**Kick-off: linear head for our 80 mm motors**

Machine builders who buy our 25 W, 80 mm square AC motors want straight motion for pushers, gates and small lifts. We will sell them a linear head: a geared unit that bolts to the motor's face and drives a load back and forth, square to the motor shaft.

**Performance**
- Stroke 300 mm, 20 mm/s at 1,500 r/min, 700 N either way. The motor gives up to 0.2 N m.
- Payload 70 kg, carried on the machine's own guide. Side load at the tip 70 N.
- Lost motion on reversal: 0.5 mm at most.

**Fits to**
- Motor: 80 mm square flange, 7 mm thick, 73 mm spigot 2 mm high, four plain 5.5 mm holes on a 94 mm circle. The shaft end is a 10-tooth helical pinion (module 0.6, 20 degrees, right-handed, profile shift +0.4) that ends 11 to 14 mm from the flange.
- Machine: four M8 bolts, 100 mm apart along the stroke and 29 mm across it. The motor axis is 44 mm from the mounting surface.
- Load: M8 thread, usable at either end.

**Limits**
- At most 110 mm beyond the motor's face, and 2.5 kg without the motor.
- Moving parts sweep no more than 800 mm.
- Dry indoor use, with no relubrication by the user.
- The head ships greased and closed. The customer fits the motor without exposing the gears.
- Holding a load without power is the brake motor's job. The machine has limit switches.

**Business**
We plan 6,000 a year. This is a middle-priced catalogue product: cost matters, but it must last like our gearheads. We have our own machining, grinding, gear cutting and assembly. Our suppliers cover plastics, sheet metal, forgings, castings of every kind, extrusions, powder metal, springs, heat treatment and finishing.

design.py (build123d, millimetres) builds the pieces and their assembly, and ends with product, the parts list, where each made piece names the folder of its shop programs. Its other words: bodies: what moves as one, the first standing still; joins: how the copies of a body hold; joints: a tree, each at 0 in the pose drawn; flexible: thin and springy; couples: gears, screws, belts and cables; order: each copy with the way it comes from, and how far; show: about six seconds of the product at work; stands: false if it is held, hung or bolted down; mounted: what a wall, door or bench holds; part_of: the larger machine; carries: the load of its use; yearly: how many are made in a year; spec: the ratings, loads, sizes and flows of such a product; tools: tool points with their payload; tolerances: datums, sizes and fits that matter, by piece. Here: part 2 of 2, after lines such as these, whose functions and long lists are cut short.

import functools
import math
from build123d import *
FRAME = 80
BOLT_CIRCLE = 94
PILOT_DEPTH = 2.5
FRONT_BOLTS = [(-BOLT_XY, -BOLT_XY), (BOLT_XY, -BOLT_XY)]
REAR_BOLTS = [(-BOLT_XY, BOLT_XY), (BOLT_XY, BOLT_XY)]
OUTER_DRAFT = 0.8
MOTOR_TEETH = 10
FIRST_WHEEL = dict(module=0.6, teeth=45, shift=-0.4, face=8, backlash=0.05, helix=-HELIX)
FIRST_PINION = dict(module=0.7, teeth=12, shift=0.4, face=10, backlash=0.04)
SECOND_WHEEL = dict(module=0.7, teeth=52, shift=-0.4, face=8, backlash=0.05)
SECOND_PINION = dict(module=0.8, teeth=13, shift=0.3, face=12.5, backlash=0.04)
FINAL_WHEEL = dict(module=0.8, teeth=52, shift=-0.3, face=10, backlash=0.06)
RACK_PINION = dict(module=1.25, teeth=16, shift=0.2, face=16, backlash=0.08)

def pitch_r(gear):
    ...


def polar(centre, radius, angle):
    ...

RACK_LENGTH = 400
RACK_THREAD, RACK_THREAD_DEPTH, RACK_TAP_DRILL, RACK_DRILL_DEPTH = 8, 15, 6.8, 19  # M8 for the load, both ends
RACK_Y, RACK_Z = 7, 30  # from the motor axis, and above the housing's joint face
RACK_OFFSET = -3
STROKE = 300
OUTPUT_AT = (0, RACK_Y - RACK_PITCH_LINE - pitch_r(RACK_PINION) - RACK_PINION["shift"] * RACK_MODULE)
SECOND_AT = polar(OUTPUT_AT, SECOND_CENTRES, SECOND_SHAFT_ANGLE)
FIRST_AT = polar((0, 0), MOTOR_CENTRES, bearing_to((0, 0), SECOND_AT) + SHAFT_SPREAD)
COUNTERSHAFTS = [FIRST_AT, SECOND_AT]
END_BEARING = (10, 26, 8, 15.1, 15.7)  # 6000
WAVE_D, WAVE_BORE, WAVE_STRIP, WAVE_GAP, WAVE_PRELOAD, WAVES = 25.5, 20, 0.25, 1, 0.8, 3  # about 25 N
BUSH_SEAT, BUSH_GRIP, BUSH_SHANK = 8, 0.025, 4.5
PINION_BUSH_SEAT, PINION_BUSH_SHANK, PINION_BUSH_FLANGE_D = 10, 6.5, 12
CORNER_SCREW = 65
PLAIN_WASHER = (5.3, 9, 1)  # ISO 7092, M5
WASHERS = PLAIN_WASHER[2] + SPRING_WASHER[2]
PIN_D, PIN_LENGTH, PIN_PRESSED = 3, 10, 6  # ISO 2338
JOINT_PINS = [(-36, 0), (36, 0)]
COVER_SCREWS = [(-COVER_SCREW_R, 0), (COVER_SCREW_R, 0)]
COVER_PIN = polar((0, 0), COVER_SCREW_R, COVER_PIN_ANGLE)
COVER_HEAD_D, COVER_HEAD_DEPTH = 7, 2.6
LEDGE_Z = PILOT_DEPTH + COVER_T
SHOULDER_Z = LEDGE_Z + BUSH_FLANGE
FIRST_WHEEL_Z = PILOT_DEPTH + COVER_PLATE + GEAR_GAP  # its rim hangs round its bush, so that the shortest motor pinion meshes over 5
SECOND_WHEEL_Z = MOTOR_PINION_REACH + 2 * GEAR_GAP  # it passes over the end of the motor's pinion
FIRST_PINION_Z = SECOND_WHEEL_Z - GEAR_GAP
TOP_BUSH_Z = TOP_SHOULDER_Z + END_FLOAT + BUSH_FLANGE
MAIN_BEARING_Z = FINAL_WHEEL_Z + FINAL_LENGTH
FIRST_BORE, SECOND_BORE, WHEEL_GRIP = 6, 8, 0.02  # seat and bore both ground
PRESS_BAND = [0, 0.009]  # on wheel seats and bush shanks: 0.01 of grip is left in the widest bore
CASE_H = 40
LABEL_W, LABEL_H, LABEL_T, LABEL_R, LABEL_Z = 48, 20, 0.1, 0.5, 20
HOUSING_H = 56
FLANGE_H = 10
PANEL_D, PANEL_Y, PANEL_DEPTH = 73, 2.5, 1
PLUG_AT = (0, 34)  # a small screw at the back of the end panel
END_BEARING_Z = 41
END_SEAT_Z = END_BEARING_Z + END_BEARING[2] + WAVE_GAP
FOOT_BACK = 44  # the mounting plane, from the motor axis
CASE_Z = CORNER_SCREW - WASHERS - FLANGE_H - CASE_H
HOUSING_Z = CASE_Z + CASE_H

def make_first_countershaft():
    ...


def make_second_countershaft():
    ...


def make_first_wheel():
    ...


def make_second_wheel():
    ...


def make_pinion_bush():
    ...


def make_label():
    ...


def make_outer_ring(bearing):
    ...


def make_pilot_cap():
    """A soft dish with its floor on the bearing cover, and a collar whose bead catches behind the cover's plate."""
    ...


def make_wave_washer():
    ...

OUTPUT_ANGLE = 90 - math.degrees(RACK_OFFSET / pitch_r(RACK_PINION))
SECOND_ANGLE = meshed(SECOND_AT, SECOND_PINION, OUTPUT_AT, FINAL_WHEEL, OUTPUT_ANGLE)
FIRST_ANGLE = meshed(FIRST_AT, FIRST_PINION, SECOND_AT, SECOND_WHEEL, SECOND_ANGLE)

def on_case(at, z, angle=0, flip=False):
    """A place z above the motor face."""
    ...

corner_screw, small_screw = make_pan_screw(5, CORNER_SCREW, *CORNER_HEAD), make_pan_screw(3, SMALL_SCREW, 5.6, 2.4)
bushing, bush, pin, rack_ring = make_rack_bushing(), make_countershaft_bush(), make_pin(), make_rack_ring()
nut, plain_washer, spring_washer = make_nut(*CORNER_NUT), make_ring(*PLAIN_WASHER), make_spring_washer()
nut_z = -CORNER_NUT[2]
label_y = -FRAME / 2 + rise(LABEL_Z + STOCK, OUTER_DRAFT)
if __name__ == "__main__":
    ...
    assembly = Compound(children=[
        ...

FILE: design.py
        on_case(OUTPUT_AT, CASE_H + END_BEARING_Z) * make_outer_ring(END_BEARING),  # End bearing outer ring-1
        on_case(OUTPUT_AT, CASE_H + END_SEAT_Z - WAVE_GAP) * make_wave_washer(),  # Wave washer-1
        on_case(SECOND_AT, 0, SECOND_ANGLE) * make_second_countershaft(),  # Second countershaft-1
        on_case(SECOND_AT, SECOND_WHEEL_Z, SECOND_ANGLE) * make_second_wheel(),  # Second wheel-1
        on_case(FIRST_AT, 0, FIRST_ANGLE) * make_first_countershaft(),  # First countershaft-1
        on_case(FIRST_AT, FIRST_WHEEL_Z, FIRST_ANGLE) * make_first_wheel(),  # First wheel-1
        *[on_case(at, LEDGE_Z) * bush for at in COUNTERSHAFTS],  # Countershaft bush
        on_case(FIRST_AT, TOP_BUSH_Z, flip=True) * bush,  # Countershaft bush-3
        on_case(SECOND_AT, TOP_BUSH_Z, flip=True) * make_pinion_bush(),  # Pinion bush-1
        *[on_case(at, CASE_H - PIN_PRESSED) * pin for at in JOINT_PINS],  # Locating pin
        on_case(COVER_PIN, LEDGE_Z + PIN_PRESSED, flip=True) * pin,  # Locating pin-3
        *[on_case(at, PILOT_DEPTH + COVER_HEAD_DEPTH, flip=True) * small_screw for at in COVER_SCREWS],  # Cover screw, thread lock
        on_case(PLUG_AT, CASE_H + HOUSING_H - PANEL_DEPTH) * small_screw,  # Grease plug screw, thread lock-1
        *[on_case(at, CASE_H + FLANGE_H) * plain_washer for at in FRONT_BOLTS],  # Plain washer
        *[on_case(at, nut_z - PLAIN_WASHER[2]) * plain_washer for at in REAR_BOLTS],  # Plain washer
        *[on_case(at, CASE_H + FLANGE_H + PLAIN_WASHER[2], 90) * spring_washer for at in FRONT_BOLTS],  # Spring washer
        *[on_case(at, nut_z - WASHERS, 90) * spring_washer for at in REAR_BOLTS],  # Spring washer
        *[on_case(at, CASE_H + FLANGE_H + WASHERS) * corner_screw for at in FRONT_BOLTS],  # Front screw
        *[on_case(at, nut_z - WASHERS, flip=True) * corner_screw for at in REAR_BOLTS],  # Rear screw
        *[on_case(at, nut_z) * nut for at in REAR_BOLTS],  # Corner nut
        Location((0, label_y, CASE_Z + LABEL_Z), (90 - OUTER_DRAFT, 0, 0)) * make_label(),  # Label-1
        on_case((0, 0), PILOT_DEPTH) * make_pilot_cap(),  # Pilot cap-1
    ])

SECOND_RATIO = -FIRST_PINION["teeth"] / SECOND_WHEEL["teeth"]
OUTPUT_RATIO = -SECOND_PINION["teeth"] / FINAL_WHEEL["teeth"]
RACK_RATIO = -math.radians(pitch_r(RACK_PINION))
FEED = SECOND_RATIO * OUTPUT_RATIO * RACK_RATIO  # mm of rack for a degree of the first countershaft
RACK_RANGE = [-STROKE / 2 - RACK_OFFSET, STROKE / 2 - RACK_OFFSET]
RACK_TIP = [RACK_OFFSET + RACK_LENGTH / 2, RACK_Y, HOUSING_Z + RACK_Z]
THRUST, SIDE_LOAD = 700, 70  # N
MOTOR_RPM, MOTOR_TORQUE = 1500, 200  # the matching 25 W motor, sold separately; N mm
MESH_EFFICIENCY = 0.95
UP, DOWN = [0, 0, 1], [0, 0, -1]
CORNER_SCREW_BOUGHT = {"bought": f"cross recessed pan head screw JIS B 1111 M5x{CORNER_SCREW}", "material": "cold-heading steel C10C", "finish": "zinc steel",
                       "threads": [{"male": True, "d": 5, "pitch": 0.8, "from": [0, 0, 0], "to": [0, 0, -CORNER_SCREW]}]}


def copies(name, *numbers):
    return [f"{name}-{n}" for n in numbers]


def screw_set(screw, threaded_on, way):
    """A corner screw takes its washers on the bench, and goes in with them from that way."""
    tip = [-v for v in way]
    steps = [{"put": [screw]}, *[{"put": [copy], "from": tip, "travel": CORNER_SCREW + 5} for copy in threaded_on]]
    return [{"group": screw.lower(), "steps": steps}, {"put": [f"@{screw.lower()}"], "from": way, "travel": 115}]


# The head is sold without its motor: it has no drive, brake, sensor, board or cable of its own.
# The gears are greased for life; the grease is not drawn
product = {
    "name": "Rack-and-pinion linear head, 80 mm frame, 300 mm stroke",
    "yearly": 6000,
    "pieces": {
        "Rack housing": {"folder": "rack_housing", "material": "aluminium A380", "finish": "black paint"},
        "Gear case": {"folder": "gear_case", "material": "aluminium A380", "finish": "black paint"},
        "Bearing cover": {"folder": "bearing_cover", "material": "aluminium A380", "finish": "aluminium"},
        "Rack": {"folder": "rack", "material": "steel C45", "finish": "blackened steel"},
        "Rack bushing": {"folder": "rack_bushing", "material": "sintered bronze", "finish": "bronze"},
        "Countershaft bush": {"folder": "countershaft_bush", "material": "sintered bronze", "finish": "bronze"},
        "Pinion bush": {"folder": "pinion_bush", "material": "sintered bronze", "finish": "bronze"},
        "Output shaft": {"folder": "output_shaft", "material": "case-hardening steel 16MnCr5", "finish": "steel"},
        "Second countershaft": {"folder": "second_countershaft", "material": "case-hardening steel 16MnCr5", "finish": "steel"},
        "First countershaft": {"folder": "first_countershaft", "material": "case-hardening steel 16MnCr5", "finish": "steel"},
        "Final wheel": {"folder": "final_wheel", "material": "case-hardening steel 16MnCr5", "finish": "steel"},
        "Second wheel": {"folder": "second_wheel", "material": "case-hardening steel 16MnCr5", "finish": "steel"},
        "First wheel": {"folder": "first_wheel", "material": "steel C45", "finish": "steel"},
        "Label": {"folder": "label", "material": "PET", "finish": "#c4c2c6 plastic"},
        "Main bearing inner ring": {"bought": "BEARING 6001"},
        "Main bearing outer ring": {"bought": "BEARING 6001"},
        "End bearing inner ring": {"bought": "BEARING 6000"},
        "End bearing outer ring": {"bought": "BEARING 6000"},
        "Wave washer": {"bought": "wave washer 25.5 x 20 x 0.25, 1.8 high, for a 26 mm bearing", "material": "spring steel", "finish": "blackened steel", "flexible": True},
        "Key": {"bought": "parallel key DIN 6885 A 4x4x12", "material": "steel C45", "finish": "steel"},
        "Retaining ring": {"bought": "retaining ring DIN 471 11x1", "material": "spring steel", "finish": "blackened steel", "flexible": True},
        "Rack ring": {"bought": "retaining ring DIN 471 20x1.2", "material": "spring steel", "finish": "blackened steel", "flexible": True},
        "Locating pin": {"bought": "ISO2338 3x10"},
        "Cover screw, thread lock": {"bought": "ISO7045 M3x8"},
        "Grease plug screw, thread lock": {"bought": "ISO7045 M3x8"},
        "Plain washer": {"bought": "washer ISO 7092 M5", "material": "steel DC01", "finish": "zinc steel"},
        "Spring washer": {"bought": "spring washer DIN 127 M5", "material": "spring steel", "finish": "zinc steel"},
        "Front screw": {**CORNER_SCREW_BOUGHT},
        "Rear screw": {**CORNER_SCREW_BOUGHT},  # in use the motor's flange takes the nut's place under its washers
        "Corner nut": {"bought": "ISO4032 M5", "finish": "zinc steel"},  # as shipped; in use it is on a front screw, behind the motor's flange
        "Pilot cap": {"bought": "soft cap for a 73 mm bore, 8 high, with a snap-in collar for a 12 mm hole, moulded to order", "material": "LDPE", "finish": "#b8402e plastic", "flexible": True},  # as shipped; pulled out to fit the motor
    },
    "bodies": {
        "frame": ["Rack housing-1"],
        "first countershaft": ["First countershaft-1", "First wheel-1"],
        "second countershaft": ["Second countershaft-1", "Second wheel-1"],
        "output shaft": ["Output shaft-1", "Final wheel-1", "Key-1", "Retaining ring-1", "Main bearing inner ring-1", "End bearing inner ring-1"],
        "rack": ["Rack-1", *copies("Rack ring", 1, 2)],
    },
    "joins": [
        *[[c, "Rack housing-1", "press"] for c in copies("Rack bushing", 1, 2)],
        *[[c, "Gear case-1", "press"] for c in ["Countershaft bush-3", "Pinion bush-1", *copies("Locating pin", 1, 2, 3)]],
        *[[c, "Bearing cover-1", "press"] for c in copies("Countershaft bush", 1, 2)],
        ["First wheel-1", "First countershaft-1", "press"],
        ["Second wheel-1", "Second countershaft-1", "press"],
        ["Main bearing inner ring-1", "Output shaft-1", "press"],
        ["End bearing inner ring-1", "Output shaft-1", "press"],
        ["Main bearing outer ring-1", "Gear case-1", "press"],  # a transition fit, which the wave washer keeps down on its lip
        ["Retaining ring-1", "Output shaft-1", "snap"],
        *[[c, "Rack-1", "snap"] for c in copies("Rack ring", 1, 2)],
        ["Pilot cap-1", "Bearing cover-1", "snap"],  # its bead catches behind the opening for the motor's pinion
        ["Label-1", "Gear case-1", "glue"],  # self-adhesive
    ],
    "joints": [
        # The motor's pinion turns the first wheel. The shaft has no stop of its own: its range is what the stroke takes
        {"name": "input", "type": "hinge", "on": "frame", "moves": "first countershaft", "at": [*FIRST_AT, CASE_Z + FIRST_WHEEL_Z], "axis": UP,
         "range": sorted(x / FEED for x in RACK_RANGE)},
        {"name": "second stage", "type": "hinge", "on": "frame", "moves": "second countershaft", "at": [*SECOND_AT, CASE_Z + SECOND_WHEEL_Z], "axis": UP},
        {"name": "output", "type": "hinge", "on": "frame", "moves": "output shaft", "at": [*OUTPUT_AT, CASE_Z + MAIN_BEARING_Z], "axis": UP},
        # The machine's limit switches end the stroke. Just beyond it, the rack's rings meet the bushings.
        {"name": "stroke", "type": "slide", "on": "frame", "moves": "rack", "at": [0, RACK_Y, HOUSING_Z + RACK_Z], "axis": [1, 0, 0],
         "range": RACK_RANGE},
    ],
    "couples": [
        {"follows": "second stage", "drive": "input", "ratio": SECOND_RATIO, "between": ["Second wheel-1", "First countershaft-1"]},
        {"follows": "output", "drive": "second stage", "ratio": OUTPUT_RATIO, "between": ["Final wheel-1", "Second countershaft-1"]},
        {"follows": "stroke", "drive": "output", "ratio": RACK_RATIO, "between": ["Rack-1", "Output shaft-1"]},
    ],
    # The head is built motor face up, so that what comes from DOWN is lowered from above, and the wave washer lies in the bottom of its seat.
    "order": [
        {"put": ["Rack housing-1"]},
        {"put": ["Rack bushing-1"], "from": [-1, 0, 0], "travel": 50},
        {"put": ["Rack bushing-2"], "from": [1, 0, 0], "travel": 50},
        {"put": ["Wave washer-1"], "from": DOWN, "travel": 55},
        {"group": "gearbox", "steps": [
            {"put": ["Gear case-1"]},
            {"put": ["Countershaft bush-3", "Pinion bush-1"], "from": DOWN, "travel": 50},
            {"put": ["Locating pin-3"], "from": DOWN, "travel": 20},
            {"put": copies("Locating pin", 1, 2), "from": UP, "travel": 15},
            {"group": "output", "steps": [
                {"put": ["Output shaft-1"]},
                {"put": ["Main bearing inner ring-1", "Main bearing outer ring-1"], "from": DOWN, "travel": 30},
                {"put": ["Key-1"], "from": [*polar((0, 0), 1, OUTPUT_ANGLE), 0], "travel": 15},
            ]},
            {"put": ["@output"], "from": UP, "travel": 30},
            {"put": ["End bearing inner ring-1", "End bearing outer ring-1"], "from": UP, "travel": 15},
            {"put": ["Final wheel-1"], "from": DOWN, "travel": 45},
            {"put": ["Retaining ring-1"], "from": DOWN, "travel": 30},
            {"group": "second", "steps": [
                {"put": ["Second countershaft-1"]},
                {"put": ["Second wheel-1"], "from": DOWN, "travel": 25},
            ]},
            {"put": ["@second"], "from": DOWN, "travel": 50},
            {"group": "first", "steps": [
                {"put": ["First countershaft-1"]},
                {"put": ["First wheel-1"], "from": DOWN, "travel": 20},
            ]},
            {"put": ["@first"], "from": DOWN, "travel": 50},
            {"group": "cover", "steps": [
                {"put": ["Bearing cover-1"]},
                {"put": copies("Countershaft bush", 1, 2), "from": UP, "travel": 10},
            ]},
            {"put": ["@cover"], "from": DOWN, "travel": 15},
            {"put": copies("Cover screw, thread lock", 1, 2), "from": DOWN, "travel": 20},
        ]},
        {"put": ["@gearbox"], "from": DOWN, "travel": 55},
        *screw_set("Rear screw-1", ["Spring washer-3", "Plain washer-3", "Corner nut-1"], DOWN),
        *screw_set("Rear screw-2", ["Spring washer-4", "Plain washer-4", "Corner nut-2"], DOWN),
        *screw_set("Front screw-1", ["Spring washer-1", "Plain washer-1"], UP),
        *screw_set("Front screw-2", ["Spring washer-2", "Plain washer-2"], UP),
        {"put": ["Rack-1"], "from": [-1, 0, 0], "travel": 270},  # the gears turn as its teeth pass the pinion
        {"put": ["Rack ring-1"], "from": [-1, 0, 0], "travel": 10},
        {"put": ["Rack ring-2"], "from": [1, 0, 0], "travel": 10},
        {"put": ["Grease plug screw, thread lock-1"], "from": UP, "travel": 15},
        {"put": ["Label-1"], "from": [0, -1, 0], "travel": 10},
        {"put": ["Pilot cap-1"], "from": DOWN, "travel": 20},
    ],
    "show": [
        {"move": {"input": RACK_RANGE[1] / FEED}, "seconds": 1.5},
        {"move": {"input": RACK_RANGE[0] / FEED}, "seconds": 3},
        {"move": {"input": 0}, "seconds": 1.5},
    ],
    "carries": [{"on": ["Rack-1"], "newtons": THRUST, "way": [-1, 0, 0]}],
    "tools": [{"on": "Rack-1", "at": RACK_TIP, "payload_kg": 70}],  # pushed or lifted along the rack on a guide of its own, not hung from the tip
    "spec": {
        "grams": 2000,  # an estimate
        "size": [RACK_LENGTH, FRAME / 2 + FOOT_BACK, None],
        "mates": [["Gear case-1", f"PCD {BOLT_CIRCLE}"], ["Rack-1", f"M{RACK_THREAD}"]],
        "rpm": MOTOR_RPM,
        "work": [{"drive": "input", "by": "motor", "out": "stroke", "travel": STROKE, "newtons": THRUST,
                  "rated": MESH_EFFICIENCY * MOTOR_TORQUE * FIRST_WHEEL["teeth"] / MOTOR_TEETH}],
        "loads": [{"on": "Rack-1", "newtons": THRUST, "way": [-1, 0, 0], "at": RACK_TIP}, {"on": "Rack-1", "newtons": SIDE_LOAD, "way": DOWN, "at": RACK_TIP}],
    },
    "tolerances": {
        "First countershaft": {"features": [{"at": [0, 0, (SHOULDER_Z + FIRST_PINION_Z) / 2], "d": FIRST_BORE + WHEEL_GRIP, "size": PRESS_BAND}]},
        "Second countershaft": {"features": [{"at": [0, 0, SECOND_WHEEL_Z + SECOND_WHEEL["face"] / 2], "d": SECOND_BORE + WHEEL_GRIP, "size": PRESS_BAND}]},
        "Countershaft bush": {"features": [{"at": [0, 0, -BUSH_SHANK / 2], "d": BUSH_SEAT + BUSH_GRIP, "size": PRESS_BAND}]},
        "Pinion bush": {"features": [{"at": [0, 0, -PINION_BUSH_SHANK / 2], "d": PINION_BUSH_SEAT + BUSH_GRIP, "size": PRESS_BAND}]},
    },
    "stands": False,
    "mounted": ["Rack housing-1"],  # by its foot
    "part_of": "linear drive with an 80 mm square 25 W pinion-shaft motor",
}
